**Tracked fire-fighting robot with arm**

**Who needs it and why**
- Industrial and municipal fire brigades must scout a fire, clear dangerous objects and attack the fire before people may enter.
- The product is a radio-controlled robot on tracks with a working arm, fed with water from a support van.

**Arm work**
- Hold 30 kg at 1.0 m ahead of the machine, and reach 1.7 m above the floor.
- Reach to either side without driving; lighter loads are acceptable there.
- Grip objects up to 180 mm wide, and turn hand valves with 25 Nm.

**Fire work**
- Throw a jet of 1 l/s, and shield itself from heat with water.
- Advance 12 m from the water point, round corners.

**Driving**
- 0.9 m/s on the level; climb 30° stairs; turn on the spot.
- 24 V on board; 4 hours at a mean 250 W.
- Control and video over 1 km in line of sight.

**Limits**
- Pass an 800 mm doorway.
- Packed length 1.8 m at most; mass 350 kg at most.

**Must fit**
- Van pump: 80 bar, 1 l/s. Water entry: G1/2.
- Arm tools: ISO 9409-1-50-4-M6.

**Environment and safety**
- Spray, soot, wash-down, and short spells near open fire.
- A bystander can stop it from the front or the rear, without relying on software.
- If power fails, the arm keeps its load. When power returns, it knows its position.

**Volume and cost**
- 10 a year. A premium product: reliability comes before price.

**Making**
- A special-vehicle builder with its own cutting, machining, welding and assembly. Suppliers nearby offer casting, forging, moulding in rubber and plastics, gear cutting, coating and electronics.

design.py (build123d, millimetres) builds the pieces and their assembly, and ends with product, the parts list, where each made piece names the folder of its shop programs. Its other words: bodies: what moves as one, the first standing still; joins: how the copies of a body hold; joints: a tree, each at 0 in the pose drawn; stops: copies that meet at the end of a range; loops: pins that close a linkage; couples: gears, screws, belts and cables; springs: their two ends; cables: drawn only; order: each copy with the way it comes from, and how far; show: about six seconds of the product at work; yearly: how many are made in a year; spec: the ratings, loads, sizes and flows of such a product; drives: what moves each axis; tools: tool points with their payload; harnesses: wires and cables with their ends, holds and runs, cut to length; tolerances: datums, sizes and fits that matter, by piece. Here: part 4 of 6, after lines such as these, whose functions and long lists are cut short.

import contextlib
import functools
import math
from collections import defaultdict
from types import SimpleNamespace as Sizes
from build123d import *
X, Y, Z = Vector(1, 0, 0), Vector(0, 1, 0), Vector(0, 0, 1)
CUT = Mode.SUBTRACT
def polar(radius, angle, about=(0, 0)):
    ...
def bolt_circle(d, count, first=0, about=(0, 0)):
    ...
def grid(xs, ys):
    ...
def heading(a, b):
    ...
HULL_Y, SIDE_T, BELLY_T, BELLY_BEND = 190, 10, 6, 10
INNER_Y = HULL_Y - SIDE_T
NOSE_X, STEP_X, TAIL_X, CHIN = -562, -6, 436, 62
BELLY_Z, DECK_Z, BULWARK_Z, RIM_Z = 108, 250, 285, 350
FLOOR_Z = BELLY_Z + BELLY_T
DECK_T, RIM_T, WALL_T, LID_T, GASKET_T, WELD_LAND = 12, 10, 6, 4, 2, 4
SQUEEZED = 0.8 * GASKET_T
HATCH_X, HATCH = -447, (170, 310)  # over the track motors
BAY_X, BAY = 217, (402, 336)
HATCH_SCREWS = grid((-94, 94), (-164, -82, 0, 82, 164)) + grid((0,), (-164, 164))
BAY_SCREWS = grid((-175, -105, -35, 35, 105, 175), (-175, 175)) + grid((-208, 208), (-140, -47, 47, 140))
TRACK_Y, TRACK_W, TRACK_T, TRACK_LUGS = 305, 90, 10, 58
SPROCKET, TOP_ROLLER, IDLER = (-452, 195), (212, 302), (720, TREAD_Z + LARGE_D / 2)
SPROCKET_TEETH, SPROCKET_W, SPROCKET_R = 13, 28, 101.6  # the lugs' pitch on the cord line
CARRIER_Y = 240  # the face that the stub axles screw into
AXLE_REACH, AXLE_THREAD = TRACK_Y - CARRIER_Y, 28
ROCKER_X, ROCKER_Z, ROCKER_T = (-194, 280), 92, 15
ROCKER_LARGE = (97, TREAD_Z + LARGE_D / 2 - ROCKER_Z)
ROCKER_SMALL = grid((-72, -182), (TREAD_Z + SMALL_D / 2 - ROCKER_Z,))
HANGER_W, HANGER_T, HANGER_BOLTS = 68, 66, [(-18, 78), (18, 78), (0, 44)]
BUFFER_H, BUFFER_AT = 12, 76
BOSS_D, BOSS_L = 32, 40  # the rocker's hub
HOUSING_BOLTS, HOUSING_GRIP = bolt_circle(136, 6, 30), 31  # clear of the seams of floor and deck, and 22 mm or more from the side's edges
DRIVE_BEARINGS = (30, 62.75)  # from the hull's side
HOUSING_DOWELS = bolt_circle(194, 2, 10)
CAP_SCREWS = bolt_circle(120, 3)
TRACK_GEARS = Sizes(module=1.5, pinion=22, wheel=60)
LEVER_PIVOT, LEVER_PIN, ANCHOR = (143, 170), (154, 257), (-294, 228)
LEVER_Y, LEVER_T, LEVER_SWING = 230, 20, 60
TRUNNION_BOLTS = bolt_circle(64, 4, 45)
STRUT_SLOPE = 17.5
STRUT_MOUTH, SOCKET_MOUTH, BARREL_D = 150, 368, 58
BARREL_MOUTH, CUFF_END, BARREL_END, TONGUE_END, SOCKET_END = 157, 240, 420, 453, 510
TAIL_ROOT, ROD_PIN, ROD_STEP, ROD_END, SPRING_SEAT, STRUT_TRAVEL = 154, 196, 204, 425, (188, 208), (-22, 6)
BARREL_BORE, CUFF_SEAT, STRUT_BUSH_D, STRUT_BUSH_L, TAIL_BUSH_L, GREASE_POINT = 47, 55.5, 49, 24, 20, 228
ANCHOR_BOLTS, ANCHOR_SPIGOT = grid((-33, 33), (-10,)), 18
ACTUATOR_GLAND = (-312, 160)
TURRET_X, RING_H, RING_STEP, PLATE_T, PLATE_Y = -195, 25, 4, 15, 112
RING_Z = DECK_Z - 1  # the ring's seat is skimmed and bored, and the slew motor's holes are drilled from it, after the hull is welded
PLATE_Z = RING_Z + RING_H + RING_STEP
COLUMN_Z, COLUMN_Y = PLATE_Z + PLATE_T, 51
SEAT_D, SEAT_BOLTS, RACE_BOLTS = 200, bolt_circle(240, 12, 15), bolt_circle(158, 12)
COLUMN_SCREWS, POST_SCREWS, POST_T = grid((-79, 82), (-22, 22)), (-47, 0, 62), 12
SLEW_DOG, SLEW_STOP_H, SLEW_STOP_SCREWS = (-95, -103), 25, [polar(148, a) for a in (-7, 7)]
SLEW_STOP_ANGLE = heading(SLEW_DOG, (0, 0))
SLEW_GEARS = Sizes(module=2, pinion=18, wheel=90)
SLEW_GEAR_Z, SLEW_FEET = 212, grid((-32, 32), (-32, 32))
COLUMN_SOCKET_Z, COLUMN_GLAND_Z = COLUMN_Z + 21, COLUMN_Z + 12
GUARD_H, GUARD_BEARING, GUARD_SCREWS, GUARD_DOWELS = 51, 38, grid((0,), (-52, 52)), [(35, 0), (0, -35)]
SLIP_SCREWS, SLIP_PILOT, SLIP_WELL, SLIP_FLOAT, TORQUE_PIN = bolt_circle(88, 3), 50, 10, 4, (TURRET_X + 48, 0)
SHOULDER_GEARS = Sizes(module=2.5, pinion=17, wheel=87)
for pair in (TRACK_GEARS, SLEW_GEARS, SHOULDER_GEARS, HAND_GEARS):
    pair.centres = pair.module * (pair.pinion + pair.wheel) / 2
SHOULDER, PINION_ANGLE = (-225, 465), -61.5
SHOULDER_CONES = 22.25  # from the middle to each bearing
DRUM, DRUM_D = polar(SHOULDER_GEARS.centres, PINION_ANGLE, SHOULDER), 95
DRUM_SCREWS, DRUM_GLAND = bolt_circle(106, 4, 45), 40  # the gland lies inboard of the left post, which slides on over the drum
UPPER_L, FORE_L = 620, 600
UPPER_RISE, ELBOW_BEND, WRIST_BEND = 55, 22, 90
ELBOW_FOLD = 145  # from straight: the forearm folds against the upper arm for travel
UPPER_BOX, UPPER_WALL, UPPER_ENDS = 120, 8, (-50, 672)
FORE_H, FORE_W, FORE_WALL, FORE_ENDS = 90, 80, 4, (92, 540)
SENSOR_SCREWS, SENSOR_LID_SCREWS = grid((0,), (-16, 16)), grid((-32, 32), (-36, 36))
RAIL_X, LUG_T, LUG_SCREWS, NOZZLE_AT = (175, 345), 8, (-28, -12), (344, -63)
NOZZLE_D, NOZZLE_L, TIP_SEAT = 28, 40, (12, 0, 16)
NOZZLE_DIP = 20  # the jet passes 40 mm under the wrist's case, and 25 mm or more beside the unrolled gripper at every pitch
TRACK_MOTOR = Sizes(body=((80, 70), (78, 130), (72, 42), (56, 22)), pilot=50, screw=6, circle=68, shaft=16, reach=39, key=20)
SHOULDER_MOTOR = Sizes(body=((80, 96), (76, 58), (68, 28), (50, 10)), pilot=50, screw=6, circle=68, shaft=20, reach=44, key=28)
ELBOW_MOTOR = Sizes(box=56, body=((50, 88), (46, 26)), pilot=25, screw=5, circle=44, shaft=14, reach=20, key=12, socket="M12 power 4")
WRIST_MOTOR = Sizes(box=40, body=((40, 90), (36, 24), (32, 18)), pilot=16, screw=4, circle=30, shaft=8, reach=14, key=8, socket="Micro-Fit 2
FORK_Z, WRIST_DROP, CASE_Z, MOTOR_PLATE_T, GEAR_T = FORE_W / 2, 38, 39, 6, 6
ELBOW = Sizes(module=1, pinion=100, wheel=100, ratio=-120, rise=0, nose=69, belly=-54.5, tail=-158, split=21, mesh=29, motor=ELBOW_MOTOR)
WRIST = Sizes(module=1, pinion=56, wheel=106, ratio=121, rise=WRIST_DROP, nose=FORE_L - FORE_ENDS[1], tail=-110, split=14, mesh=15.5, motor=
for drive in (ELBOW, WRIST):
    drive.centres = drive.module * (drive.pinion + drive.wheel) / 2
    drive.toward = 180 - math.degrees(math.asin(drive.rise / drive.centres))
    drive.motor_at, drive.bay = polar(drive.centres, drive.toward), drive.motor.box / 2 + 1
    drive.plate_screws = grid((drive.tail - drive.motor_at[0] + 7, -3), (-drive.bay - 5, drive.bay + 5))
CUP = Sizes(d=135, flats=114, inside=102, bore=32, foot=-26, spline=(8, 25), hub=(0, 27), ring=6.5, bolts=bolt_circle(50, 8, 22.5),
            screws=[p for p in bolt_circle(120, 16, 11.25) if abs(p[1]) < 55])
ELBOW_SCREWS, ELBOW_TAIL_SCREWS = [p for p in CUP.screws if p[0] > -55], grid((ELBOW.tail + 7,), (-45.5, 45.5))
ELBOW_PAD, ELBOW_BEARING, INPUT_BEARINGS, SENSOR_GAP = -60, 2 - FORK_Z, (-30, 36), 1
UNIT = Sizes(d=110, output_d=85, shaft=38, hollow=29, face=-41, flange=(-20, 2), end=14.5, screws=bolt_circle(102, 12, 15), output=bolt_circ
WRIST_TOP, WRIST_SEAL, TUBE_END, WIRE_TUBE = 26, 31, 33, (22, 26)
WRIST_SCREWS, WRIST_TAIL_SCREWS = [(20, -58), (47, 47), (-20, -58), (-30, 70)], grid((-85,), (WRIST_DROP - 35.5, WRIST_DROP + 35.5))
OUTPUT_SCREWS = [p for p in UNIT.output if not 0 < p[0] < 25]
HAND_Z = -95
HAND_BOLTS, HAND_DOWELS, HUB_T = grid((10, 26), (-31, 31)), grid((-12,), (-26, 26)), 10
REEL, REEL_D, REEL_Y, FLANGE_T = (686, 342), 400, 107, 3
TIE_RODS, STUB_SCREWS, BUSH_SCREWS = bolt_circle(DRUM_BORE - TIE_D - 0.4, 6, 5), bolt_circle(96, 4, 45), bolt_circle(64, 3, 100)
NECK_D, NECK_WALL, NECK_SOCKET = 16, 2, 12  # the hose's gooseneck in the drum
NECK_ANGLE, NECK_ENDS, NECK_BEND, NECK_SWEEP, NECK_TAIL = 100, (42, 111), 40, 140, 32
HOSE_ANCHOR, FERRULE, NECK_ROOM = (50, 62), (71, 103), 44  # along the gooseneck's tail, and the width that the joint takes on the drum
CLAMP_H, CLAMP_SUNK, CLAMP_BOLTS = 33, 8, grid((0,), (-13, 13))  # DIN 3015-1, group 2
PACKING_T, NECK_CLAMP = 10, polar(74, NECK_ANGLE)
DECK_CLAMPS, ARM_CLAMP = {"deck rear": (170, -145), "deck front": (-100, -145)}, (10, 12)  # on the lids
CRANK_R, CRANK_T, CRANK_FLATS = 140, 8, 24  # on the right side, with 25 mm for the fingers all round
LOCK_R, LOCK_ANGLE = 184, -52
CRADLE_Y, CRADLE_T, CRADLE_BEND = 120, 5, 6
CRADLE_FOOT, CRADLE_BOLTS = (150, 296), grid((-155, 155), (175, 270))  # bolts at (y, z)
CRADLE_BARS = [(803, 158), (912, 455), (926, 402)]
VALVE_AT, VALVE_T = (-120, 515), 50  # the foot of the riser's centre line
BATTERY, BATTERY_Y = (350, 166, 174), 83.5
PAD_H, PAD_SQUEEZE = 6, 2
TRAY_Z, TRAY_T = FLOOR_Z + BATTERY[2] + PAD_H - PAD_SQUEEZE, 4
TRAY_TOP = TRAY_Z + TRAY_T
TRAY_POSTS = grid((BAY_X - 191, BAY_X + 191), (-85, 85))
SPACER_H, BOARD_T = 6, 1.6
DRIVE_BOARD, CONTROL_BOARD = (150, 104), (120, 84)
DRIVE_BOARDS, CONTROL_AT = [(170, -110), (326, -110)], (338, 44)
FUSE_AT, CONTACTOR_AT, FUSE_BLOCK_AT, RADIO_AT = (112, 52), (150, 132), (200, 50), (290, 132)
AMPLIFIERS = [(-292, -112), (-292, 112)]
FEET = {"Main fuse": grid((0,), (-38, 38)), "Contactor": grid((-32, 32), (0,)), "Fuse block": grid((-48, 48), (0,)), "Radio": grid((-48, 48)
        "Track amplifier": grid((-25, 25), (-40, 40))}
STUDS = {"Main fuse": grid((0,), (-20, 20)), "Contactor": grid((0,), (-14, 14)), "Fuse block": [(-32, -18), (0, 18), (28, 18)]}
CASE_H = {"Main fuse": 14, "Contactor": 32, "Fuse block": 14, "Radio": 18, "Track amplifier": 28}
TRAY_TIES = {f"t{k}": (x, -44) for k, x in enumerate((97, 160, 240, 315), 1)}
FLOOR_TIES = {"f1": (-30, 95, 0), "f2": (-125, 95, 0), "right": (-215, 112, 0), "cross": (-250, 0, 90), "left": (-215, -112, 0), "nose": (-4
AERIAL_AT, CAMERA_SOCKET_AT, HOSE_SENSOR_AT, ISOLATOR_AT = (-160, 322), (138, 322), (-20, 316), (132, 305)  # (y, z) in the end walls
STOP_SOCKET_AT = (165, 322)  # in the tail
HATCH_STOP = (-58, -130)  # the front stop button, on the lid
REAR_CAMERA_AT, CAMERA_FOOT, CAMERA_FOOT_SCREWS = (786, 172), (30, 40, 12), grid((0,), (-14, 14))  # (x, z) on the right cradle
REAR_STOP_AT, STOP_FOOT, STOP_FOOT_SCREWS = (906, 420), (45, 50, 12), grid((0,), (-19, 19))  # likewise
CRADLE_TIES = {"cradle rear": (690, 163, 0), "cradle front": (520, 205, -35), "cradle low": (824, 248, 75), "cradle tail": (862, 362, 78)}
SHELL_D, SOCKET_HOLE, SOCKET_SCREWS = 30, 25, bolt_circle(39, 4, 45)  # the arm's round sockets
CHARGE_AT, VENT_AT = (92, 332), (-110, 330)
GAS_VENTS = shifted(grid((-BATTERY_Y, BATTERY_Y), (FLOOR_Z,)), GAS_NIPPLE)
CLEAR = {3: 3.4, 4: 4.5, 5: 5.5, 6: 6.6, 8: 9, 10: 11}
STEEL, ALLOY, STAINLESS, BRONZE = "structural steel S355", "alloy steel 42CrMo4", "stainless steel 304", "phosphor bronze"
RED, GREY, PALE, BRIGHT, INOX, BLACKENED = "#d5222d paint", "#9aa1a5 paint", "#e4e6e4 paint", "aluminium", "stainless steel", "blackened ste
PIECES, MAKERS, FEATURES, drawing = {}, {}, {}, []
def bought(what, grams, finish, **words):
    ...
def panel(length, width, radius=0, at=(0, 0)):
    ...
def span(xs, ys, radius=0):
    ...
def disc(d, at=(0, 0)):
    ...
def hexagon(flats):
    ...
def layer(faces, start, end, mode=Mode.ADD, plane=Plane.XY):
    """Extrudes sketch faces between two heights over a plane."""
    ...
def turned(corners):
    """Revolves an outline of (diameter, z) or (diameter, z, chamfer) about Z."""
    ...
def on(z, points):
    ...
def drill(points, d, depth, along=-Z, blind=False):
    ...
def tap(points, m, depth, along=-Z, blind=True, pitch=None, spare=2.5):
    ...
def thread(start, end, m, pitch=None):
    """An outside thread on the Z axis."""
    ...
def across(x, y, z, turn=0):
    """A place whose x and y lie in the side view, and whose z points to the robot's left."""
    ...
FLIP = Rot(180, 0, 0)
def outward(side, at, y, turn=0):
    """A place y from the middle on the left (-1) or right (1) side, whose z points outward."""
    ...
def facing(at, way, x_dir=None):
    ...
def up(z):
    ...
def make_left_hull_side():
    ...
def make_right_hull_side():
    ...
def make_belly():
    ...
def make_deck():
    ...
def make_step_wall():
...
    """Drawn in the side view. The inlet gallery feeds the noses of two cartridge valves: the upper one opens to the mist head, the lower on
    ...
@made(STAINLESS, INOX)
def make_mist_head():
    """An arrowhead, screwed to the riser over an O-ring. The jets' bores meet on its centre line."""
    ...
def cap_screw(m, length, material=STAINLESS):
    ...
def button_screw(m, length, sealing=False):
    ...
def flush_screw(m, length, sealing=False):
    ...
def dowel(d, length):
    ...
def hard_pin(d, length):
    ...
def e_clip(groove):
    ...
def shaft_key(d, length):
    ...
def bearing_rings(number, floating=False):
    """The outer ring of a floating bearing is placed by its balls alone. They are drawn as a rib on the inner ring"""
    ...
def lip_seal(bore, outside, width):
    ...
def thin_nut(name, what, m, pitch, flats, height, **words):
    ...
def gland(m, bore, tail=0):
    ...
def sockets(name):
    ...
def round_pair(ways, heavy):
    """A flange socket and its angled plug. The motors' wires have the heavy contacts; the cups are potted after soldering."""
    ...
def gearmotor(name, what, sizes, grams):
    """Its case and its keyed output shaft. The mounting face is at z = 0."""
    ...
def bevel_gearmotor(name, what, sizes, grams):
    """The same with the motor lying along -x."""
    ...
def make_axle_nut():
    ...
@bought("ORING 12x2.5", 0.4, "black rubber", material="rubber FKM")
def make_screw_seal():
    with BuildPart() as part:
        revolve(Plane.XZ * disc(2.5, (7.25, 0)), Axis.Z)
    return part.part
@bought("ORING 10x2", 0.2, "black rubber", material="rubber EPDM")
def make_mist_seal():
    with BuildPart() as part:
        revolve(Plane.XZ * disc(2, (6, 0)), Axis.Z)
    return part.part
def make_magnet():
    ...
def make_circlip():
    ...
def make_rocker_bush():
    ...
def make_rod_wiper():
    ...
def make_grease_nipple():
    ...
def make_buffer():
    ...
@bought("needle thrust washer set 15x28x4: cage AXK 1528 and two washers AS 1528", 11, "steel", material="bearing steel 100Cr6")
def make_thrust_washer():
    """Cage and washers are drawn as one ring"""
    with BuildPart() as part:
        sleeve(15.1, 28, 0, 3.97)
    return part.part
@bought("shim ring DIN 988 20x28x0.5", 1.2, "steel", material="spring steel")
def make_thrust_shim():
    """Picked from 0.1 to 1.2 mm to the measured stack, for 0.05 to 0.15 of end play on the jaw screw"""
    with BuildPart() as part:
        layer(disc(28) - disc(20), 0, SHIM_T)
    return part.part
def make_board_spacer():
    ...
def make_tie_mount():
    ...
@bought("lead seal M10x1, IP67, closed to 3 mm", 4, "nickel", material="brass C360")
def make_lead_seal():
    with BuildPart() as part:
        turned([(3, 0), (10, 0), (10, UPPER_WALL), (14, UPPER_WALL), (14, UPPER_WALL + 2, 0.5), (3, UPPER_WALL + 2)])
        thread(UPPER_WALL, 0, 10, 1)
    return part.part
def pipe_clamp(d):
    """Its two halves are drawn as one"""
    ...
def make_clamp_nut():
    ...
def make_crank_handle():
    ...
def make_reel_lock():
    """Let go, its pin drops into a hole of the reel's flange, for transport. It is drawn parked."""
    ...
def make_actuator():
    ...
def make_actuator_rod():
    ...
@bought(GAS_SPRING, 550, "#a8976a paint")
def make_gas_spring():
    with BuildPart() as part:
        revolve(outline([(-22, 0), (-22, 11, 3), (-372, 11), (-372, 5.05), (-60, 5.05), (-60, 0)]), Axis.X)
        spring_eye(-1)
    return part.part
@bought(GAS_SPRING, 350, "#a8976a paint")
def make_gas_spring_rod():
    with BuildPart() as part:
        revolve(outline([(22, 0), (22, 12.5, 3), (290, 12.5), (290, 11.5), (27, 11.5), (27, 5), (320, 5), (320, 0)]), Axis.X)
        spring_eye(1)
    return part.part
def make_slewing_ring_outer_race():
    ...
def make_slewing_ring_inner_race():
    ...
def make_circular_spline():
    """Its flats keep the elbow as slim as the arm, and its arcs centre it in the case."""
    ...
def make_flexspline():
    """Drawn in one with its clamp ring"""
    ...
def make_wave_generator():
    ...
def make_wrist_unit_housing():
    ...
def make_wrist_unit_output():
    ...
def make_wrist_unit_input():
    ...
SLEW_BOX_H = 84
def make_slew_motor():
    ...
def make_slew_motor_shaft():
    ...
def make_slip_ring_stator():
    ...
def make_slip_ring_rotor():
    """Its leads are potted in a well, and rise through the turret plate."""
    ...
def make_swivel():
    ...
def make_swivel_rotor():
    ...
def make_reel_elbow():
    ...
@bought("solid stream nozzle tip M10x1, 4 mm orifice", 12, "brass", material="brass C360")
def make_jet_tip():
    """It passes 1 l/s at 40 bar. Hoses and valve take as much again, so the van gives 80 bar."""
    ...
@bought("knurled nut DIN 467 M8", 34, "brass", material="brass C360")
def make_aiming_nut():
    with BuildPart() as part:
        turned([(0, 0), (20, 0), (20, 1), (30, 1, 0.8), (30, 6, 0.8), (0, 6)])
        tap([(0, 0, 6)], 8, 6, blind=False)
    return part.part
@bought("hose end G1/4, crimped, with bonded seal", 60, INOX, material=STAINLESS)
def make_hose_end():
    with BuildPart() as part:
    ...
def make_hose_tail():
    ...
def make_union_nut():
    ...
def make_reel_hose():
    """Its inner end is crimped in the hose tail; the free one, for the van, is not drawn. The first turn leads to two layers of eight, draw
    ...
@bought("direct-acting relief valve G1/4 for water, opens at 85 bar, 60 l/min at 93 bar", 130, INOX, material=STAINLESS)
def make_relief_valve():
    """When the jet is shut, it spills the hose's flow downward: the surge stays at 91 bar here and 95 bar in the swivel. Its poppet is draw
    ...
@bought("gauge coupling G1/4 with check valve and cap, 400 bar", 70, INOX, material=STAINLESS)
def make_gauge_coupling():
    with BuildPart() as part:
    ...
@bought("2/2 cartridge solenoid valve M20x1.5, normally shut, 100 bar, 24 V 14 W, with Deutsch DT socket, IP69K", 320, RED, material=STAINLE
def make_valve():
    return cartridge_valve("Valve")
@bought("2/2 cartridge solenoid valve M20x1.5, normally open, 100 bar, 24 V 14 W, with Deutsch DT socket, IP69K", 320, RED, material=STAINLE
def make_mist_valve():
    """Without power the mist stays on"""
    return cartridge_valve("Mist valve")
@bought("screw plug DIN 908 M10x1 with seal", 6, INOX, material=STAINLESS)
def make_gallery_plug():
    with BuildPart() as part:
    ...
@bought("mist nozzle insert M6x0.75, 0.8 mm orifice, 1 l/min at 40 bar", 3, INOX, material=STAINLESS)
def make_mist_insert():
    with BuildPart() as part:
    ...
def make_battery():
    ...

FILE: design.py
def footed(name, foot, case):
    """A unit on a 3 mm foot, with M6 terminal studs on top."""
    height, studs = CASE_H[name], STUDS.get(name)
    with BuildPart() as part:
        layer(panel(*foot, 3), 0, 3)
        layer(panel(*case, 4), 0, height)
        drill(on(3, FEET[name]), CLEAR[4], 3)
        if studs:
            layer([disc(6, p) for p in studs], height, height + 12)
        sockets(name)
    return part.part


@bought("fuse holder with 100 A strip fuse", 70, "black plastic")
def make_main_fuse():
    return footed("Main fuse", (18, 88), (22, 62))


@bought("sealed contactor 100 A, coil 24 V 4 W", 350, "black plastic")
def make_contactor():
    return footed("Contactor", (76, 20), (48, 52))


@bought("fuse block with negative bus, outlets 2 x 40 A and 2 x 20 A, and 5 A and 10 A on a feed of their own", 220, "black plastic")
def make_fuse_block():
    return footed("Fuse block", (108, 24), (82, 56))


@bought("radio modem and video transmitter, 24 V 8 W, 2 km", 300, BRIGHT)
def make_radio():
    return footed("Radio", (108, 30), (82, 52))


@bought("brushless servo amplifier 24 V, 60 A a phase, 80 A peak, supply limited to 35 A, with CAN, Hall inputs and a torque-off input that also drops its brake output", 380, "blue paint")
def make_track_amplifier():
    with BuildPart() as part:
        layer(panel(66, 96, 3), 0, CASE_H["Track amplifier"])
        sockets("Track amplifier")
        tap(on(0, FEET["Track amplifier"]), 5, 12, Z)
    return part.part


@bought("battery isolator switch 100 A with key", 140, "red plastic")
def make_isolator():
    with BuildPart() as part:
        turned([(0, -22), (42, -22, 2), (42, 0), (22, 0), (22, 14, 1), (0, 14)])
        layer(panel(20, 6, 2), 14, 32)
        layer([disc(6, p) for p in grid((-11, 11), (0,))], -34, -22)
        thread(0, 14, 22, 1.5)
    return part.part


@bought("charging socket M22, two poles, 16 A, with cap, IP67", 35, "black plastic")
def make_charging_socket():
    with BuildPart() as part:
        turned([(0, -18), (18, -18), (18, -8), (22, -8), (22, 0), (28, 0), (28, 3), (25, 3), (25, 14, 1), (0, 14)])
        thread(0, -8, 22, 1.5)
    return part.part


@bought("membrane vent plug M12x1.5, IP67", 3, "black plastic", material="PA6")
def make_vent():
    """Keeps a hot hull from sucking water in as it cools"""
    with BuildPart() as part:
        turned([(0, 4), (7, 4), (7, -WALL_T), (12, -WALL_T), (12, 0), (16, 0), (16, 7, 1), (0, 7)])
        thread(0, -WALL_T, 12, 1.5)
    return part.part


@bought("flame-arresting gas vent M12x1.5 with hose nipple", 5, "black plastic", material="PA6")
def make_gas_vent():
    """A hose leads each battery's hydrogen to one, so that none enters the hull"""
    with BuildPart() as part:
        turned([(4, -WALL_T - 4), (8, -WALL_T - 4), (8, -WALL_T), (12, -WALL_T), (12, 0), (16, 0), (16, 7, 1), (4, 7)])
        thread(0, -WALL_T, 12, 1.5)
    return part.part


def mushroom_button():
    with BuildPart() as part:
        turned([(0, -22), (19, -22), (19, -12), (22, -12), (22, 0), (30, 0), (30, 8), (18, 8), (18, 16), (38, 16), (38, 28, 5), (0, 28)])
        thread(0, -12, 22, 1.5)
    return part.part


@bought("emergency stop button M22, mushroom head, normally closed, IP67", 60, "red plastic")
def make_stop_button():
    return mushroom_button()


@bought("emergency stop button M22, mushroom head, normally closed, potted on its lead, IP67 on both sides", 75, "red plastic")
def make_tail_stop_button():
    """It stands outside the hull, where open terminals would get wet"""
    return mushroom_button()


@bought("whip aerial with right-angle bulkhead base M12x1 and sealing ring", 90, "dark grey plastic")
def make_aerial():
    """Pushed through a plain hole upright, and held by a nut inside."""
    with BuildPart() as part:
        layer(disc(12), -14, 0)
        layer(hexagon(17), 0, 5)
        layer(span((-10, 10), (-10, 52), 3), 5, 21)
        layer(disc(7, (11, 0)), 52, 130, plane=Plane.ZX)
        layer(disc(3, (11, 0)), 130, 240, plane=Plane.ZX)
        thread(0, -14, 12, 1)
    return part.part


@bought("panel socket M8, four poles, on an M12x1 thread, IP67", 12, "nickel")
def make_camera_socket():
    with BuildPart() as part:
        layer(disc(12), -8, 10)
        layer(hexagon(16), 0, 4)
        sockets("Camera socket")
        thread(0, -8, 12, 1)
    return part.part


@bought("panel socket M12 power, four poles, on an M16x1.5 thread, IP67", 25, "nickel")
def make_stop_socket():
    """For the rear stop button. The rear camera's M8 plug doesn't fit it"""
    with BuildPart() as part:
        layer(disc(16), -8, 0)
        layer(disc(20), 0, 12)
        layer(hexagon(20), 0, 4)
        sockets("Stop socket")
        thread(0, -8, 16, 1.5)
    return part.part


@bought("ultrasonic distance switch M12x1, 20 to 150 mm, 24 V, IP67", 20, "nickel")
def make_hose_sensor():
    """Looks at the drum. When the fourth last turn runs off, 3 m before the hose's end, the controller halts the tracks"""
    with BuildPart() as part:
        layer(disc(12), -8, 32)
        layer(hexagon(17), 0, 4)
        thread(0, -8, 12, 1)
    return part.part


@bought("bullet camera with ring lamp, 24 V 3 W, IP67, M12x1 tail", 70, "black paint")
def make_camera():
    with BuildPart() as part:
        turned([(0, -8), (12, -8), (12, 0), (24, 0), (24, 50), (21, 50), (21, 45), (10, 45), (8, 47), (0, 47)])
        thread(0, -8, 12, 1)
    return part.part


@bought("pencil camera with ring lamp, 24 V 3 W, IP67, M12x1 tail", 60, "black paint")
def make_hand_camera():
    with BuildPart() as part:
        turned([(0, -8), (12, -8), (12, 0), (19, 0), (19, 70, 0.5), (17, 70), (17, 67), (9, 67), (7, 69), (0, 69)])
        thread(0, -8, 12, 1)
    return part.part


@bought("driving camera with lamp, 24 V 5 W, IP67, on an M12x1 stem", 180, RED)
def make_driving_camera():
    with BuildPart() as part:
        turned([(0, -10), (12, -10), (12, 0), (22, 0), (22, 26), (0, 26)])
        layer(panel(34, 34, 8), 26, 76)
        layer(disc(24), 72, 76, CUT)
        sockets("Driving camera")
        thread(0, -10, 12, 1)
    return part.part


@bought("contactless absolute angle sensor 5 V, output 10 to 90 % of its supply, IP67", 25, "#9aa1a5 plastic")
def make_angle_sensor():
    with BuildPart() as part:
        layer(disc(40), 0, 3)
        layer(disc(24), 0, 11)
        drill(on(3, SENSOR_SCREWS), CLEAR[3], 3)
    return part.part


# ---------------------------------------------------------------- the build, step by step
# Screws and studs go in with medium threadlocker, water threads with thread sealant. Drive housings, slewing ring, slip ring, motor drum,
# column, anchor studs, clamp nuts, covers, motor plates, forearm plug, wrist case and wrist hub are bedded in flange sealant. Gears run in grease. Tie mounts are bonded with epoxy.
# Under each gland the wires are blocked with sealant in a glue-lined shrink sleeve.
PLACES, BODIES = defaultdict(list), defaultdict(list, hull=[])
JOINS, JOINTS, STOPS, LOOPS, COUPLES, SPRINGS, DRIVES, ORDER = ([] for _ in range(8))
benches, MOUNTS, GLANDS, ROUND_SOCKETS = [ORDER], {}, {}, {}
HERE = Location()


def point(place, x=0, y=0, z=0):
    return [round(v, 4) for v in (place * Pos(x, y, z)).position]


def way(place, along=Z):
    return [round(v, 7) for v in (place * Pos(along)).position - place.position]


def copy_of(make, place, body):
    PLACES[make.piece].append(place)
    BODIES[body].append(f"{make.piece}-{len(PLACES[make.piece])}")
    return BODIES[body][-1]


def step(names, source, **words):
    benches[-1].append({"put": list(names), **({} if "path" in words or "in_place" in words else {"from": source, "travel": 150}), **words})


def fit(make, place, body, along=Z, join=None, **words):
    """Puts one copy in its place. It comes from the way along, in its own coordinates."""
    name = copy_of(make, place, body)
    step([name], way(place, along), **words)
    JOINS.extend([name, other, join[0]] for other in (join or ())[1:])
    return name


def fit_all(make, place, points, body, along=Z, travel=30, onward=()):
    """Puts several copies in at one step. onward: further moves, out of a hollow."""
    names, travel = [copy_of(make, place * Pos(*p), body) for p in points], getattr(make, "travel", travel)
    step(names, way(place, along), **({"path": [way(place, along * travel), *onward]} if onward else {"travel": travel}))
    return names


def from_below(make, place, points, body, onward=()):
    """Screws whose heads lie on the -z side of a place."""
    return fit_all(make, place * FLIP, [(x, -y) for x, y in points], body, onward=onward)


def fit_unit(makes, places, bodies, along=Z, **words):
    """Puts in the fixed and the moving part of a bought unit."""
    places = places if isinstance(places, list) else [places] * 2
    names = [copy_of(*each) for each in zip(makes, places, bodies)]
    step(names, way(places[0], along), **words)
    return names


@contextlib.contextmanager
def aside(name, source=None, **words):
    """What is built on the bench and then goes in as one."""
    benches.append([])
    yield
    steps = benches.pop()
    benches[-1].append({"group": name, "steps": steps})
    step(["@" + name], source, **words)


def joint(name, parent, body, place, limits=None, kind="hinge", along=Z, **words):
    JOINTS.append({"name": name, "type": kind, "on": parent, "moves": body, "at": point(place), "axis": way(place, along), **({"range": list(limits)} if limits else {}), **words})


def driven(name, by, rated, peak, speed, brake=True, **words):
    DRIVES.append({"joint": name, "by": by, "rated": rated, "peak": peak, "speed": speed, "brake": brake, **words})


def pressed(*pairs):
    JOINS.extend([a, b, "press"] for a, b in pairs)


def meshing(gears, wheel_turn=0, toward=0):
    """The pinion's place, from the wheel's centre, with its teeth between the wheel's."""
    return Pos(polar(gears.centres, toward)), Rot(0, 0, toward + 180 + (180 + (toward - wheel_turn) * gears.wheel) / gears.pinion)


def out_of_hull(x, y, opening=None):
    """The way from a spot inside the hull, up through the given opening, or else the turret's hole or the battery bay."""
    return [[(opening or (TURRET_X if x < STEP_X else BAY_X)) - x, -y, 0], [0, 0, 300]]


def end_washer(place, body):
    washer = fit(make_end_washer, place, body)
    fit(flush_screw(8, 20), place * up(6), body)
    return washer


def fit_socket(name, ways, heavy, place, body):
    make_socket, make_plug = round_pair(ways, heavy)
    ROUND_SOCKETS[name] = Sizes(socket=fit(make_socket, place, body, travel=30), make_plug=make_plug, ways=ways, place=place, body=body)
    fit_all(button_screw(3, 8), place * up(3), SOCKET_SCREWS, body)


def fit_plug(name, angle):
    """angle: the direction about the socket in which the cable leaves."""
    pair = ROUND_SOCKETS[name]
    pair.plug = fit(pair.make_plug, pair.place * Rot(0, 0, angle), pair.body, travel=20)


def fit_clamp(d, place, wall, body):
    """A pipe clamp, bolted through the wall that it stands on."""
    clamp, grip = fit(pipe_clamp(d), place, body, travel=50), CLAMP_H - CLAMP_SUNK
    fit_all(cap_screw(6, 5 * math.ceil((grip + wall + 6) / 5)), place * up(grip), CLAMP_BOLTS, body)
    from_below(make_clamp_nut, place * up(-wall), CLAMP_BOLTS, body)
    return clamp


def build_hull():
    """TIG welded."""
    belly = fit(make_belly, HERE, "hull")
    deck = fit(make_deck, up(DECK_Z - DECK_T), "hull", join=("weld", belly))
    wall = fit(make_step_wall, Plane.YZ.offset(STEP_X).location, "hull", Y, ("weld", deck))
    left = fit(make_left_hull_side, across(0, -INNER_Y, 0), "hull", Z, ("weld", belly, deck, wall))
    right = fit(make_right_hull_side, across(0, HULL_Y, 0), "hull", -Z, ("weld", belly, deck, wall))
    for y, z in CRADLE_BOLTS:
        fit(make_module_boss, facing((TAIL_X - BELLY_T, y, z), -X), "hull", join=("weld", belly), path=[[-60, 0, 0], [0, 0, 300]])
    fit(make_bay_rim, Pos(BAY_X, 0, RIM_Z), "hull", join=("weld", belly, wall, left, right))


def build_track_drive(side, hand):
    body, rotor = f"{hand} sprocket", f"{hand} track pinion"
    base = outward(side, SPROCKET, HULL_Y, 90 + 90 * side)
    first_lug = heading(SPROCKET, tuple(track_stations()[0].position))
    turn = first_lug if side < 0 else 180 - first_lug
    axis, (offset, phase) = base * Rot(0, 0, turn), meshing(TRACK_GEARS, turn)
    face = base * offset * up(-SIDE_T)
    unit = gearmotor("Track", "brushless planetary gear motor 24 V 1100 W, 5100 rpm, 20:1, output bearings for 3.2 kN, with spring-applied brake, Hall sensors and encoder", TRACK_MOTOR, 6200)
    motor = fit_unit(unit, [face, face * phase], ("hull", rotor), path=[[0, -side * 67, 0], [side * 23, 0, 0], [0, 0, 200]])
    fit_all(flush_screw(6, 20), base * offset, bolt_circle(TRACK_MOTOR.circle, 4, 45), "hull")
    small = fit(make_track_pinion, base * offset * phase * up(7), rotor, join=("glue", motor[1]))
    pins = fit_all(dowel(6, 20), base * up(-9), HOUSING_DOWELS, "hull")
    with aside(f"{hand} final drive", way(base)):
        housing = fit(make_drive_housing, base, "hull")
        rings = [fit_unit(bearing_rings("30206"), base * up(DRIVE_BEARINGS[1]), (body, "hull"))]
        fit(lip_seal(40, 62, 8), base * up(82), "hull", join=("press", housing))
        shaft = fit(make_sprocket_shaft, axis, body)
        fit(make_drive_spacer, axis, body, -Z)
        rings.append(fit_unit(bearing_rings("30206"), base * up(DRIVE_BEARINGS[0]), (body, "hull"), -Z))
        fit(shaft_key(30, SHAFT_KEYS[0][1]), axis * up(SHAFT_KEYS[0][0]), body, path=[way(axis, X * 6), way(axis, Z * -60)])
        fit(shaft_key(30, SHAFT_KEYS[1][1]), axis * up(SHAFT_KEYS[1][0]), body, X)
        large = fit(make_track_gear, axis * up(8), body, -Z)
        end_washer(axis * up(8) * FLIP, body)
    fit_all(cap_screw(8, 40), base * up(HOUSING_GRIP), HOUSING_BOLTS, "hull")
    hub = axis * up(TRACK_Y - HULL_Y - SPROCKET_W / 2)
    sprocket = fit(make_sprocket, hub, body)
    end_washer(hub * up(SPROCKET_W), body)
    fit(make_sprocket_cap, hub * up(SPROCKET_W), body)
    for spot in CAP_SCREWS:
        from_below(cap_screw(6, 25), hub * up(13), [spot], body, [way(hub, Z * -12), way(hub, Vector(spot) * 3)])
    pressed(*[(pin, f"{hand.capitalize()} hull side-1") for pin in pins], *[(inner, shaft) for inner, _ in rings], *[(outer, housing) for _, outer in rings])
    joint(f"{hand} track", "hull", body, across(SPROCKET[0], side * TRACK_Y, SPROCKET[1]))
    joint(rotor, "hull", rotor, across(*point(face)))
    COUPLES.append({"follows": rotor, "drive": f"{hand} track", "ratio": -TRACK_GEARS.wheel / TRACK_GEARS.pinion, "between": [small, large]})
    driven(f"{hand} track", motor, 100, 130, 560)  # 2.05 Nm x 54.5 x 0.9; 1.04 m/s; a 30 degree stair and a turn on the spot ask 90 Nm
    return sprocket


def fit_wheel(make, side, at, carrier, body, thickness=LEVER_T):
    centre = outward(side, at, TRACK_Y)
    axle = fit(make_stub_axle, outward(side, at, CARRIER_Y), carrier)
    fit(make_axle_nut, outward(side, at, CARRIER_Y - thickness) * FLIP, carrier, path=[[0, -side * (AXLE_THREAD - thickness + 1), 0], [0, 0, 150 if at is TOP_ROLLER else -150]])
    with aside(body, way(centre)):
        rim = fit(make, centre, body)
        rings = [fit_unit(bearing_rings("6204"), centre * up(z), (carrier, body), -Z) for z in (0, -14)]
        fit(make_circlip, centre * up(-15.75), body, -Z, ("snap", rim))
    fit(make_hub_cap, centre * up(14), carrier)
    fit(flush_screw(8, 35), centre * up(37), carrier)
    pressed(*[(inner, axle) for inner, _ in rings], *[(outer, rim) for _, outer in rings])
    joint(body, carrier, body, across(at[0], side * TRACK_Y, at[1]))
    return body, rim


def build_bogie(side, hand, end):
    body, pivot, rear = f"{hand} {end} rocker", (ROCKER_X[end == "rear"], ROCKER_Z), 1 if end == "rear" else -1
    base = outward(side, pivot, HULL_Y, 90 + 90 * side)
    middle = base * up(CARRIER_Y - HULL_Y - ROCKER_T / 2)
    with aside(f"{hand} {end} bogie", way(base)):
        hanger = fit(make_hanger, base, "hull")
        buffers = [fit(make_buffer, middle * facing((k * HANGER_W / 2, BUFFER_AT, 0), X * k), "hull") for k in (-1, 1)]
        with aside(body, way(base, -Y)):
            rocker = fit(make_rocker, middle * Rot(0, 90 + 90 * side * rear, 0) * up(-ROCKER_T / 2), body)
            boss = fit(make_rocker_boss, middle * up(ROCKER_T / 2 - BOSS_L), body, join=("weld", rocker))
            for z, along in ((-ROCKER_T / 2, Z), (ROCKER_T / 2 - BOSS_L, -Z)):
                fit(make_rocker_bush, middle * up(z), body, along, ("press", boss))
        fit(hard_pin(16, 65), base * up(HANGER_T - 65), "hull", join=("press", hanger))
    from_below(button_screw(10, 25, sealing=True), base * up(-SIDE_T), HANGER_BOLTS, "hull", out_of_hull(pivot[0], side * 150))
    joint(body, "hull", body, middle, (-3, 3), holds_by=[buffers[0], rocker])  # at each end a horn squeezes its buffer along the axis, by a third
    stations = zip((make_large_wheel, make_small_wheel, make_small_wheel), (ROCKER_LARGE, *ROCKER_SMALL), ("large", "outer small", "inner small"))
    return [fit_wheel(make, side, (pivot[0] + rear * x, pivot[1] + z), body, f"{hand} {end} {name} wheel", ROCKER_T) for make, (x, z), name in stations]


def build_lever(side, hand):
    body, slider, cylinder, ram = (f"{hand} {name}" for name in ("lever", "tensioner", "actuator", "actuator rod"))
    base, middle = outward(side, LEVER_PIVOT, HULL_Y), across(LEVER_PIVOT[0], side * LEVER_Y, LEVER_PIVOT[1])
    strut = across(IDLER[0], side * LEVER_Y, IDLER[1], 180 - STRUT_SLOPE) * Plane.YZ.location * Rot(0, 0, 90 - 90 * side)
    fit(make_trunnion, base, "hull")
    from_below(button_screw(8, 20, sealing=True), base * up(-SIDE_T), TRUNNION_BOLTS, "hull", out_of_hull(LEVER_PIVOT[0], side * 150))
    with aside(body, way(base)):
        lever = fit(make_lever, middle * up(-LEVER_T / 2), body)
        socket = fit(make_strut_socket, strut * up(SOCKET_MOUTH), body, -Z, ("weld", lever))  # MAG fillet welds
        barrel = fit(make_strut_barrel, strut * up(BARREL_MOUTH), body, -Z, ("weld", socket))
        fit(make_lever_bush, outward(side, LEVER_PIVOT, LEVER_Y), body, join=("press", lever))
        fit(make_tail_bush, strut * up(BARREL_END - TAIL_BUSH_L), body, -Z, travel=280)
        spring = fit(make_track_spring, strut * up(SPRING_SEAT[1]), body, -Z, travel=280)
        fit(make_spring_seat, strut, slider, -Z)
        fit(make_strut_bush, strut * up(BARREL_MOUTH), body, -Z, ("press", barrel))
        with aside(slider, way(strut, -Z), travel=280):
            rod = fit(make_strut_rod, strut, slider)
            fit(make_rod_tail, strut, slider, join=("glue", rod))
        pin = fit(hard_pin(8, 55), strut * facing((-27.5, 0, ROD_PIN), X), slider, join=("press", rod))
        with aside(f"{hand} cuff", way(strut, -Z), travel=280):
            fit(make_rod_wiper, strut * up(STRUT_MOUTH), body, -Z, ("press", fit(make_strut_cuff, strut, body)))
        fit(make_grease_nipple, strut * facing((0, BARREL_D / 2, GREASE_POINT), Y), body)
    end_washer(outward(side, LEVER_PIVOT, LEVER_Y + 25.1), "hull")
    fit(make_anchor_stud, outward(side, ANCHOR, HULL_Y, 90 + 90 * side), "hull")
    from_below(button_screw(10, 25, sealing=True), outward(side, ANCHOR, INNER_Y, 90 + 90 * side), ANCHOR_BOLTS, "hull", out_of_hull(ANCHOR[0], side * 150))
    GLANDS[hand] = fit(gland(12, 5), outward(side, ACTUATOR_GLAND, HULL_Y), "hull")
    line, eye = across(ANCHOR[0], side * LEVER_Y, ANCHOR[1], heading(ANCHOR, LEVER_PIN)), outward(side, LEVER_PIN, LEVER_Y, -90)
    actuator = fit_unit((make_actuator, make_actuator_rod), line, (cylinder, ram), -Z * side, turn={"at": point(line), "axis": way(line), "angle": 16})
    fit(e_clip(12), outward(side, ANCHOR, LEVER_Y + 10.22, -90), "hull", -X)
    fit(make_clevis_pin, eye * FLIP, ram, -Z)
    fit(e_clip(12), eye * FLIP * up(20.22), ram, -X)
    joint(body, "hull", body, middle, (0, LEVER_SWING))
    joint(slider, body, slider, strut, STRUT_TRAVEL, "slide", -Z)
    joint(cylinder, "hull", cylinder, line)
    joint(ram, cylinder, ram, line, None, "slide", X)
    LOOPS.append({"between": [ram, body], "at": point(eye), "axis": way(middle)})
    STOPS.extend({"joint": slider, "at": end, "between": [pin, barrel]} for end in STRUT_TRAVEL)
    SPRINGS.append({"copy": spring, "from": [slider, point(strut, z=SPRING_SEAT[1])], "to": [body, point(strut, z=BARREL_END - TAIL_BUSH_L)]})
    driven(body, actuator, 300, 305, 8)
    return [fit_wheel(make_small_wheel, side, TOP_ROLLER, body, f"{hand} top roller"), fit_wheel(make_large_wheel, side, IDLER, slider, f"{hand} idler")]


def build_running_gear():
    for side, hand in ((1, "right"), (-1, "left")):
        sprocket = build_track_drive(side, hand)
        wheels = build_lever(side, hand) + build_bogie(side, hand, "front") + build_bogie(side, hand, "rear")
        # The endless track is laid over the wheels while packings in the pin's slots, with the cuff slid towards the idler, hold the strut in; the raised lever pushes it in further and frees them.
        place = across(0, side * TRACK_Y, 0)
        track = fit(make_track, place, "hull", join=("overmould", fit(make_track_cord, place, "hull", in_place="wound")), in_place="wound")
        COUPLES.extend({"follows": name, "drive": f"{hand} track", "between": [rim, sprocket], "belt": track} for name, rim in wheels)


def fit_board(make, size, at):
    place = Pos(*at, TRAY_TOP)
    fit_all(make_board_spacer, place, board_holes(size), "hull")
    fit(make, place * up(SPACER_H), "hull")
    fit_all(button_screw(3, 6), place * up(SPACER_H + BOARD_T), board_holes(size), "hull")


def build_hull_inside():
    offset, phase = meshing(SLEW_GEARS)
    foot = Pos(TURRET_X, 0, FLOOR_Z) * offset
    for x, y in AMPLIFIERS:
        fit(make_track_amplifier, Pos(x, y, FLOOR_Z), "hull", path=out_of_hull(x, y))
        from_below(flush_screw(5, 16, sealing=True), Pos(x, y, BELLY_Z), FEET["Track amplifier"], "hull")
    for name, (x, y, turn) in FLOOR_TIES.items():
        MOUNTS[name] = fit(make_tie_mount, Pos(x, y, FLOOR_Z) * Rot(0, 0, turn), "hull", join=("glue", "Belly-1"), path=[[0, 0, 10], *out_of_hull(x, y, HATCH_X if name == "nose" else None)])
    with aside("slew drive", path=[[200, 0, 0], [0, 10, 300]]):
        motor = fit_unit((make_slew_motor, make_slew_motor_shaft), [foot, foot * phase * up(SLEW_BOX_H)], ("hull", "slew pinion"))
        fit(make_slew_pinion, foot * phase * up(SLEW_GEAR_Z - FLOOR_Z - 1), "slew pinion", join=("glue", motor[1]))
    from_below(flush_screw(6, 16, sealing=True), foot * up(-BELLY_T), SLEW_FEET, "hull")
    joint("slew pinion", "hull", "slew pinion", foot)
    driven("turret", motor, 150, 225, 15)  # 32 Nm x 5 x 0.95
    fit(make_charging_socket, facing((STEP_X, *CHARGE_AT), -X), "hull")
    fit(make_vent, facing((STEP_X, *VENT_AT), -X), "hull")
    for at in GAS_VENTS:
        fit(make_gas_vent, facing((STEP_X, *at), -X), "hull")
    fit(make_camera_socket, facing((TAIL_X, *CAMERA_SOCKET_AT), X), "hull")
    fit(make_stop_socket, facing((TAIL_X, *STOP_SOCKET_AT), X), "hull")
    fit(make_hose_sensor, facing((TAIL_X, *HOSE_SENSOR_AT), X), "hull")

def build_electrics():
    for turn in (HERE, Rot(0, 0, 180)):
        for face in (HERE, up(WALL_T) * FLIP):
            place = Pos(BAY_X, 0, FLOOR_Z) * turn * face
            fit(make_battery_chock, place, "hull", path=[way(place, Y * -35), [0, 0, 300]])
    fit(make_isolator, facing((STEP_X + WALL_T, *ISOLATOR_AT), -X, Y), "hull", path=[[80, 0, 0], [0, 0, 150]])
    fit_all(make_tray_post, up(FLOOR_Z + WALL_T), TRAY_POSTS, "hull")
    from_below(flush_screw(6, 25, sealing=True), up(BELLY_Z), TRAY_POSTS, "hull")
    fit_all(make_battery, up(FLOOR_Z), grid((BAY_X,), (-BATTERY_Y, BATTERY_Y)), "hull", travel=260)
    with aside("tray", [0, 0, 1]):
        tray = fit(make_tray, up(TRAY_Z), "hull")
        for x in (-85, 120):
            fit(make_battery_pad, Pos(BAY_X + x, 0, TRAY_Z - PAD_H), "hull", -Z, ("glue", tray))
        for at in DRIVE_BOARDS:
            fit_board(make_drive_board, DRIVE_BOARD, at)
        fit_board(make_control_board, CONTROL_BOARD, CONTROL_AT)
        for make, at in ((make_main_fuse, FUSE_AT), (make_contactor, CONTACTOR_AT), (make_fuse_block, FUSE_BLOCK_AT), (make_radio, RADIO_AT)):
            fit(make, Pos(*at, TRAY_TOP), "hull")
            fit_all(button_screw(4, 8), Pos(*at, TRAY_TOP + 3), FEET[make.piece], "hull")
        for name, at in TRAY_TIES.items():
            MOUNTS[name] = fit(make_tie_mount, Pos(*at, TRAY_TOP), "hull", join=("glue", tray))
    fit_all(button_screw(6, 16), up(TRAY_TOP), TRAY_POSTS, "hull")
    fit(make_aerial, facing((TAIL_X, *AERIAL_AT), X, Y), "hull", path=[[20, 0, 0], [0, 0, 300]])
    fit(thin_nut("Aerial nut", "panel nut M12x1", 12, 1, 17, 4), facing((TAIL_X - BELLY_T, *AERIAL_AT), -X), "hull", path=[[-30, 0, 0], [0, 10, 0], [0, 0, 100]])


def close_lids():
    for gasket_piece, lid_piece, place, screws, buttons, clamps in ((make_hatch_gasket, make_hatch_lid, Pos(HATCH_X, 0, DECK_Z), HATCH_SCREWS, [HATCH_STOP], {}),
                                                                   (make_bay_gasket, make_bay_lid, Pos(BAY_X, 0, RIM_Z + RIM_T), BAY_SCREWS, [], DECK_CLAMPS)):
        fit(gasket_piece, place, "hull", travel=40)
        with aside(lid_piece.piece.lower(), [0, 0, 1], travel=40):
            fit(lid_piece, place * up(SQUEEZED), "hull", travel=40)
            for spot in buttons:
                fit(make_stop_button, place * Pos(*spot, SQUEEZED + LID_T), "hull")
                fit(thin_nut("Button nut", "panel nut M22x1.5", 22, 1.5, 27, 5), place * Pos(*spot, SQUEEZED) * FLIP, "hull")
            for name, at in clamps.items():
                MOUNTS[name] = fit_clamp(14, place * Pos(*at, SQUEEZED + LID_T), LID_T, "hull")
        fit_all(button_screw(6, 14, sealing=True), place * up(SQUEEZED + LID_T), screws, "hull")


SWIVEL_PLACE = outward(-1, REEL, CRADLE_Y + CRADLE_T + 6)


def build_reel():
    tail = across(REEL[0], 0, REEL[1]) * HOSE_JOINT
    with aside("reel module", [1, 0, 0]):
        for side, stub in ((-1, make_wet_stub), (1, make_dry_stub)):
            face = outward(side, REEL, REEL_Y)
            with aside(stub.piece.lower(), way(face)):
                fit(make_reel_flange, across(REEL[0], side * (REEL_Y + FLANGE_T / 2) + FLANGE_T / 2, REEL[1]), "reel")
                fit(stub, face, "reel", -Z)
                fit_all(button_screw(6, 10), face * up(FLANGE_T), STUB_SCREWS, "reel")
            if side < 0:
                fit(make_reel_elbow, face * Rot(0, 0, NECK_ANGLE) * FLIP * up(8), "reel")
                clamp = face * Pos(NECK_CLAMP) * Rot(0, 0, NECK_ANGLE) * FLIP
                fit(make_clamp_packing, clamp, "reel")
                fit_clamp(NECK_D, clamp * up(PACKING_T), PACKING_T + FLANGE_T, "reel")
                neck = fit(make_gooseneck, across(REEL[0], 0, REEL[1]) * NECK_PLANE.location, "reel", X, ("crimp", "Reel elbow-1"))
                fit(make_union_nut, tail, "reel", join=("crimp", neck))
                with aside("hose anchor", way(tail)):
                    fit(make_hose_anchor, tail, "reel")
                    nipple = fit(make_hose_tail, tail, "reel")
                    fit(thin_nut("Bulkhead nut", "bulkhead lock nut M24x1.5, ISO 8434-1", 24, 1.5, 32, 7), tail * up(HOSE_ANCHOR[0]) * FLIP, "reel")
                fit_all(make_tie_rod, face * up(-2 * REEL_Y), TIE_RODS, "reel", -Z)
                drum = fit(make_reel_drum, across(REEL[0], 0, REEL[1], DRUM_SEAM), "reel", -Z)
            fit_all(button_screw(8, 20), face * up(FLANGE_T), [(x, -side * y) for x, y in TIE_RODS], "reel")
            fit_all(button_screw(6, 16), face * up(FLANGE_T), [(x, -side * y) for x, y in ANCHOR_HOLES], "reel")
        hose = fit(make_reel_hose, across(REEL[0], 0, REEL[1]), "reel", join=("linked", drum), in_place="wound")
        JOINS.append([hose, nipple, "crimp"])
        for side, make in ((-1, make_left_cradle), (1, make_right_cradle)):
            face = outward(side, REEL, CRADLE_Y + CRADLE_T)
            with aside(make.piece.lower(), way(face)):
                fit(make, across(0, 0, 0), "hull")
                bush = fit(make_reel_bush, face, "hull")
            if side < 0:
                fit_all(make_cradle_bar, across(0, CRADLE_Y, 0), CRADLE_BARS, "hull", -Z)
            fit_all(button_screw(8, 20), outward(side, (0, 0), CRADLE_Y + CRADLE_T), [(x, -side * z) for x, z in CRADLE_BARS], "hull")
        fit_all(flush_screw(5, 14), face * up(6), BUSH_SCREWS, "hull")
        foot = facing((REAR_CAMERA_AT[0], CRADLE_Y + CRADLE_T + CAMERA_FOOT[0] / 2, REAR_CAMERA_AT[1]), X, Y)
        fit(make_camera_foot, foot, "hull", X)
        fit_all(cap_screw(5, 35), outward(1, REAR_CAMERA_AT, CRADLE_Y + CRADLE_T + CAMERA_FOOT[0]), CAMERA_FOOT_SCREWS, "hull")
        fit(make_camera, foot * up(CAMERA_FOOT[2] / 2), "hull")
        foot = facing((REAR_STOP_AT[0], CRADLE_Y + CRADLE_T + STOP_FOOT[0] / 2, REAR_STOP_AT[1]), X, Y)
        fit(make_stop_foot, foot, "hull", X)
        fit_all(cap_screw(5, 50), outward(1, REAR_STOP_AT, CRADLE_Y + CRADLE_T + STOP_FOOT[0]), STOP_FOOT_SCREWS, "hull")
        fit(make_tail_stop_button, foot * up(STOP_FOOT[2] / 2), "hull")
        for name, (x, z, turn) in CRADLE_TIES.items():
            MOUNTS[name] = fit(make_tie_mount, outward(1, (x, z), CRADLE_Y + CRADLE_T, turn), "hull", join=("glue", "Right cradle-1"))
        drag = fit(make_drag_washer, face * up(6), "reel")
        crank = outward(1, REEL, REEL_Y + STUB_END, 60)
        fit(make_reel_crank, crank, "reel")
        end_washer(crank * up(CRANK_T), "reel")
        fit(make_crank_handle, crank * Pos(CRANK_R, 0, CRANK_T), "reel")
        fit(make_reel_lock, outward(-1, polar(LOCK_R, LOCK_ANGLE, REEL), CRADLE_Y + CRADLE_T), "hull")
        fit_unit((make_swivel, make_swivel_rotor), SWIVEL_PLACE, ("hull", "reel"))
        fit_all(button_screw(5, 16), SWIVEL_PLACE * up(5), BUSH_SCREWS, "hull")
    fit_all(cap_screw(10, 25), Plane.YZ.offset(TAIL_X + CRADLE_T).location, CRADLE_BOLTS, "hull")
    joint("reel", "hull", "reel", across(REEL[0], 0, REEL[1]), holds_by=[drag, bush])


UPPER = across(SHOULDER[0], 0, SHOULDER[1], 180 - UPPER_RISE) * FLIP
FORE = UPPER * Pos(UPPER_L, 0) * Rot(0, 0, -ELBOW_BEND)
ELBOW_CASE = UPPER * Pos(UPPER_L, 0)
WRIST_CASE = FORE * Pos(FORE_L, -WRIST_DROP)
HAND = WRIST_CASE * Rot(0, 0, -WRIST_BEND)
GRIP = HAND * up(HAND_Z)
ROLL = GRIP * Plane.YZ.location
VALVE_PLACE = across(VALVE_AT[0], -PLATE_Y - POST_T, VALVE_AT[1])
RAIL = FORE * up(-FORK_Z - LID_T)
NOZZLE = RAIL * Pos(NOZZLE_AT) * Rot(0, 0, -NOZZLE_DIP)
JET = NOZZLE * facing(TIP_SEAT, X)


def build_turret():
    axis = Pos(TURRET_X, 0, 0)
    fit(make_torque_pin, Pos(*TORQUE_PIN, FLOOR_Z), "hull")
    from_below(flush_screw(5, 16, sealing=True), up(BELLY_Z), [TORQUE_PIN], "hull")
    block = axis * up(DECK_Z) * Rot(0, 0, SLEW_STOP_ANGLE)
    fit(make_slew_stop, block, "hull")
    fit_all(flush_screw(8, 35), block * up(SLEW_STOP_H), SLEW_STOP_SCREWS, "hull")
    with aside("turret", [0, 0, 1]):
        fit(make_turret_plate, axis * up(PLATE_Z), "turret")
        fit_unit((make_slip_ring_stator, make_slip_ring_rotor), axis * up(FLOOR_Z), ("hull", "turret"), -Z)
        from_below(cap_screw(4, 12), axis * up(PLATE_Z - 5), SLIP_SCREWS, "turret")
        column = fit(make_column, across(0, 0, 0), "turret", Y)
        from_below(flush_screw(10, 35), axis * up(PLATE_Z), COLUMN_SCREWS, "turret")
        from_below(cap_screw(8, 12), axis * up(PLATE_Z), [SLEW_DOG], "turret")
        fit_socket("upper arm", 37, 8, facing((TURRET_CAMERA[0], 0, COLUMN_SOCKET_Z), -X, Y), "turret")
        GLANDS["column"] = fit(gland(12, 5), facing((TURRET_X + 95, 0, COLUMN_GLAND_Z), X, Y), "turret")
        fit_unit((make_slewing_ring_outer_race, make_slewing_ring_inner_race), axis * up(RING_Z), ("hull", "turret"), -Z)
        gear = fit(make_slew_gear, axis * up(SLEW_GEAR_Z), "turret", -Z)
        from_below(cap_screw(8, 80), axis * up(SLEW_GEAR_Z), RACE_BOLTS, "turret")
    fit_all(cap_screw(8, 25), axis * up(RING_Z + RING_H - 11), SEAT_BOLTS, "hull")
    joint("turret", "hull", "turret", axis * up(DECK_Z), (-160, 160))
    COUPLES.append({"follows": "slew pinion", "drive": "turret", "ratio": -SLEW_GEARS.wheel / SLEW_GEARS.pinion, "between": ["Slew pinion-1", gear]})
    fit(make_driving_camera, facing(TURRET_CAMERA, -X, Y), "turret")
    MOUNTS["column"] = fit(make_tie_mount, facing((TURRET_X + 95, -35, 330), X, Y), "turret", join=("glue", column), travel=20)

    centre = across(SHOULDER[0], 0, SHOULDER[1])
    offset, phase = meshing(SHOULDER_GEARS, SECTOR_MIDDLE, PINION_ANGLE)
    spindle = centre * offset * phase * FLIP
    unit = gearmotor("Shoulder", "planetary gear motor 24 V 150 W, 7.5 A, 400:1, 135 Nm, output bearings for 3.2 kN, with spring-applied brake", SHOULDER_MOTOR, 4800)
    motor = fit_unit(unit, [outward(1, DRUM, COLUMN_Y - 8), spindle * up(COLUMN_Y - 8)], ("turret", "shoulder pinion"), -Z)
    fit_all(flush_screw(6, 20), outward(1, DRUM, COLUMN_Y), bolt_circle(SHOULDER_MOTOR.circle, 4, 45), "turret")
    pressed(*[(pin, column) for pin in fit_all(dowel(6, 16), across(DRUM[0], COLUMN_Y + 8.5, DRUM[1]), GUARD_DOWELS, "turret", -Z)])
    fit(make_motor_drum, outward(-1, DRUM, COLUMN_Y), "turret")
    fit_all(cap_screw(4, 12), outward(-1, DRUM, COLUMN_Y + 5), DRUM_SCREWS, "turret")
    GLANDS["drum"] = fit(gland(12, 5, tail=16), outward(-1, DRUM, COLUMN_Y + DRUM_GLAND) * facing((DRUM_D / 2 - 1.2, 0, 0), X), "turret", travel=30)
    for side in (-1, 1):
        if side > 0:
            fit(make_shoulder_spacer, centre, "upper arm", -Z)
        pressed((fit_unit(bearing_rings("30208"), outward(side, SHOULDER, SHOULDER_CONES), ("upper arm", "turret"))[1], column))
        fit(lip_seal(50, 80, 8), outward(side, SHOULDER, COLUMN_Y - 8), "turret", join=("press", column))
        fit(make_seal_sleeve, outward(side, SHOULDER, COLUMN_Y - 9), "upper arm")
    joint("shoulder", "turret", "upper arm", UPPER, (-UPPER_RISE, 180 - UPPER_RISE))
    joint("shoulder pinion", "turret", "shoulder pinion", spindle)
    COUPLES.append({"follows": "shoulder pinion", "drive": "shoulder", "ratio": -SHOULDER_GEARS.wheel / SHOULDER_GEARS.pinion, "between": ["Shoulder pinion-1", "Shoulder sector-1"]})
    driven("shoulder", motor, 650, 975, 8)  # 135 Nm x 5.1 x 0.95; of 720 Nm at full reach with 30 kg, the gas springs take 165

def fit_joint_motor(name, drive, place, parent, unit, make_pinion, lift, wheel, reducer):
    """The gearmotor with its plate and its pinion. reducer: the strain wave gear's input and output."""
    rotor, generator, (offset, phase) = f"{name} pinion", f"{name} generator", meshing(drive, toward=drive.toward)
    face = place * offset * up(drive.split - MOTOR_PLATE_T)
    with aside(f"{name} motor", way(place)):
        motor = fit_unit(unit, [face, face * phase], (parent, rotor))
        fit(MAKERS[f"{name.capitalize()} motor plate"], face, parent)
        fit_all(flush_screw(drive.motor.screw, 16), face * up(MOTOR_PLATE_T), bolt_circle(drive.motor.circle, 4, 45), parent)
    fit_all(flush_screw(4, 12), face * up(MOTOR_PLATE_T), drive.plate_screws, parent)
    small = fit(make_pinion, place * offset * phase * up(drive.mesh + lift), rotor, join=("glue", motor[1]))
    joint(generator, parent, generator, place)
    joint(rotor, parent, rotor, face)
    COUPLES.append({"follows": generator, "drive": name, "ratio": drive.ratio, "between": reducer, "unit": True})
    COUPLES.append({"follows": rotor, "drive": generator, "ratio": -drive.wheel / drive.pinion, "between": [small, wheel]})
    return motor


def build_elbow():
    place, fixed, rotor = ELBOW_CASE, "upper arm", "elbow generator"
    case = fit(make_elbow_case, place, fixed)
    main = fit_unit(bearing_rings("6814"), place * up(ELBOW_BEARING), ("forearm", fixed), -Z)
    hub = fit(make_elbow_hub, FORE, "forearm", -Z)
    fit(make_magnet, FORE * up(MAGNET_Z), "forearm", -Z, ("glue", hub))
    fit(make_left_fork_plate, FORE * up(-FORK_Z), "forearm", -Z)
    _, cup = fit_unit((make_circular_spline, make_flexspline), [place, FORE], (fixed, "forearm"))
    fit_all(cap_screw(10, 30, ALLOY), FORE * up(CUP.foot + CUP.ring), CUP.bolts, "forearm")  # class 12.9: 8 x 30 kN hold 900 Nm
    with aside(rotor, way(place)):
        shaft = fit(make_elbow_input_shaft, place, rotor)
        fit(shaft_key(ELBOW_MOTOR.shaft, INPUT_KEY[1]), place * up(INPUT_KEY[0]), rotor, X)
        cam = fit(make_wave_generator, place, rotor)
        wheel = fit(make_elbow_gear, place * up(ELBOW.mesh), rotor, join=("glue", shaft))
        for z, holder, along in zip(INPUT_BEARINGS, ("forearm", fixed), (-Z, Z)):
            pressed((fit_unit(bearing_rings("6000"), place * up(z), (rotor, holder), along)[0], shaft))
    unit = bevel_gearmotor("Elbow", "bevel gear motor 24 V 100 W, 15:1, 4.4 Nm, with spring-applied brake, IP67", ELBOW_MOTOR, 1900)
    motor = fit_joint_motor("elbow", ELBOW, place, fixed, unit, make_elbow_gear, 0, wheel, [cam, cup])
    cover = fit(make_elbow_cover, place, fixed)
    fit_all(flush_screw(6, 45), place * up(CASE_Z), ELBOW_SCREWS, fixed)
    for spot, face, length in zip(ELBOW_TAIL_SCREWS, (CASE_Z, UPPER_BOX / 2 - UPPER_WALL), (30, 40)):
        fit_all(flush_screw(4, length), place * up(face), [spot], fixed)
    with aside("right fork", way(place)):
        fork = fit(make_right_fork_plate, FORE * up(FORK_Z), "forearm")
        inner, outer = fit_unit(bearing_rings("6810"), place * up(FORK_Z), (fixed, "forearm"), -Z)
    JOINS.append([inner, cover, "glue"])  # it slides on by hand, with retaining compound
    pressed(*zip(main, (hub, case)), (outer, fork))
    joint("elbow", fixed, "forearm", FORE, (ELBOW_BEND - ELBOW_FOLD, ELBOW_BEND + 90))
    driven("elbow", motor, 380, 525, 10)  # 4.4 Nm x 0.97 x 120 x 0.75; 30 kg at the level forearm ask 360 Nm


def build_wrist():
    place, fixed, rotor = WRIST_CASE, "forearm", "wrist generator"
    fit(make_wrist_case, place, fixed)
    _, output, shaft = fit_unit((make_wrist_unit_housing, make_wrist_unit_output, make_wrist_unit_input), [place, HAND, place], (fixed, "hand", rotor), -Z)
    from_below(cap_screw(4, 30), place * up(UNIT.flange[0]), UNIT.screws, fixed)
    wheel = fit(make_wrist_gear, place * up(WRIST.mesh), rotor)
    fit_all(button_screw(3, 10), place * up(WRIST.mesh + 3), UNIT.input, rotor)
    unit = bevel_gearmotor("Wrist", "bevel gear motor 24 V 60 W, 5:1, 0.9 Nm, with spring-applied brake and multiturn absolute encoder", WRIST_MOTOR, 950)
    motor = fit_joint_motor("wrist", WRIST, place, fixed, unit, make_wrist_pinion, -0.5, wheel, [shaft, output])
    cover = fit(make_wrist_cover, place, fixed)
    fit_all(flush_screw(4, 20), place * up(WRIST_TOP), WRIST_SCREWS, fixed)
    fit_all(flush_screw(4, 30), place * up(FORK_Z - FORE_WALL), WRIST_TAIL_SCREWS, fixed)
    with aside("wrist hub", way(HAND, -Z)):
        hub = fit(make_wrist_hub, HAND, "hand")
        pressed(*[(pin, hub) for pin in fit_all(dowel(6, 16), HAND * up(UNIT.face - HUB_T - 7), HAND_DOWELS, "hand", -Z)])
    from_below(flush_screw(4, 20), HAND * up(UNIT.face - HUB_T), OUTPUT_SCREWS, "hand")
    fit(lip_seal(WIRE_TUBE[1], 37, 7), place * up(WRIST_SEAL - 7), fixed, join=("press", cover))
    joint("wrist", fixed, "hand", HAND, (WRIST_BEND - 90, WRIST_BEND + 90))
    driven("wrist", motor, 120, 160, 15)  # 0.9 Nm x 1.89 x 0.97 x 121 x 0.6; 30 kg in the level gripper ask 99 Nm
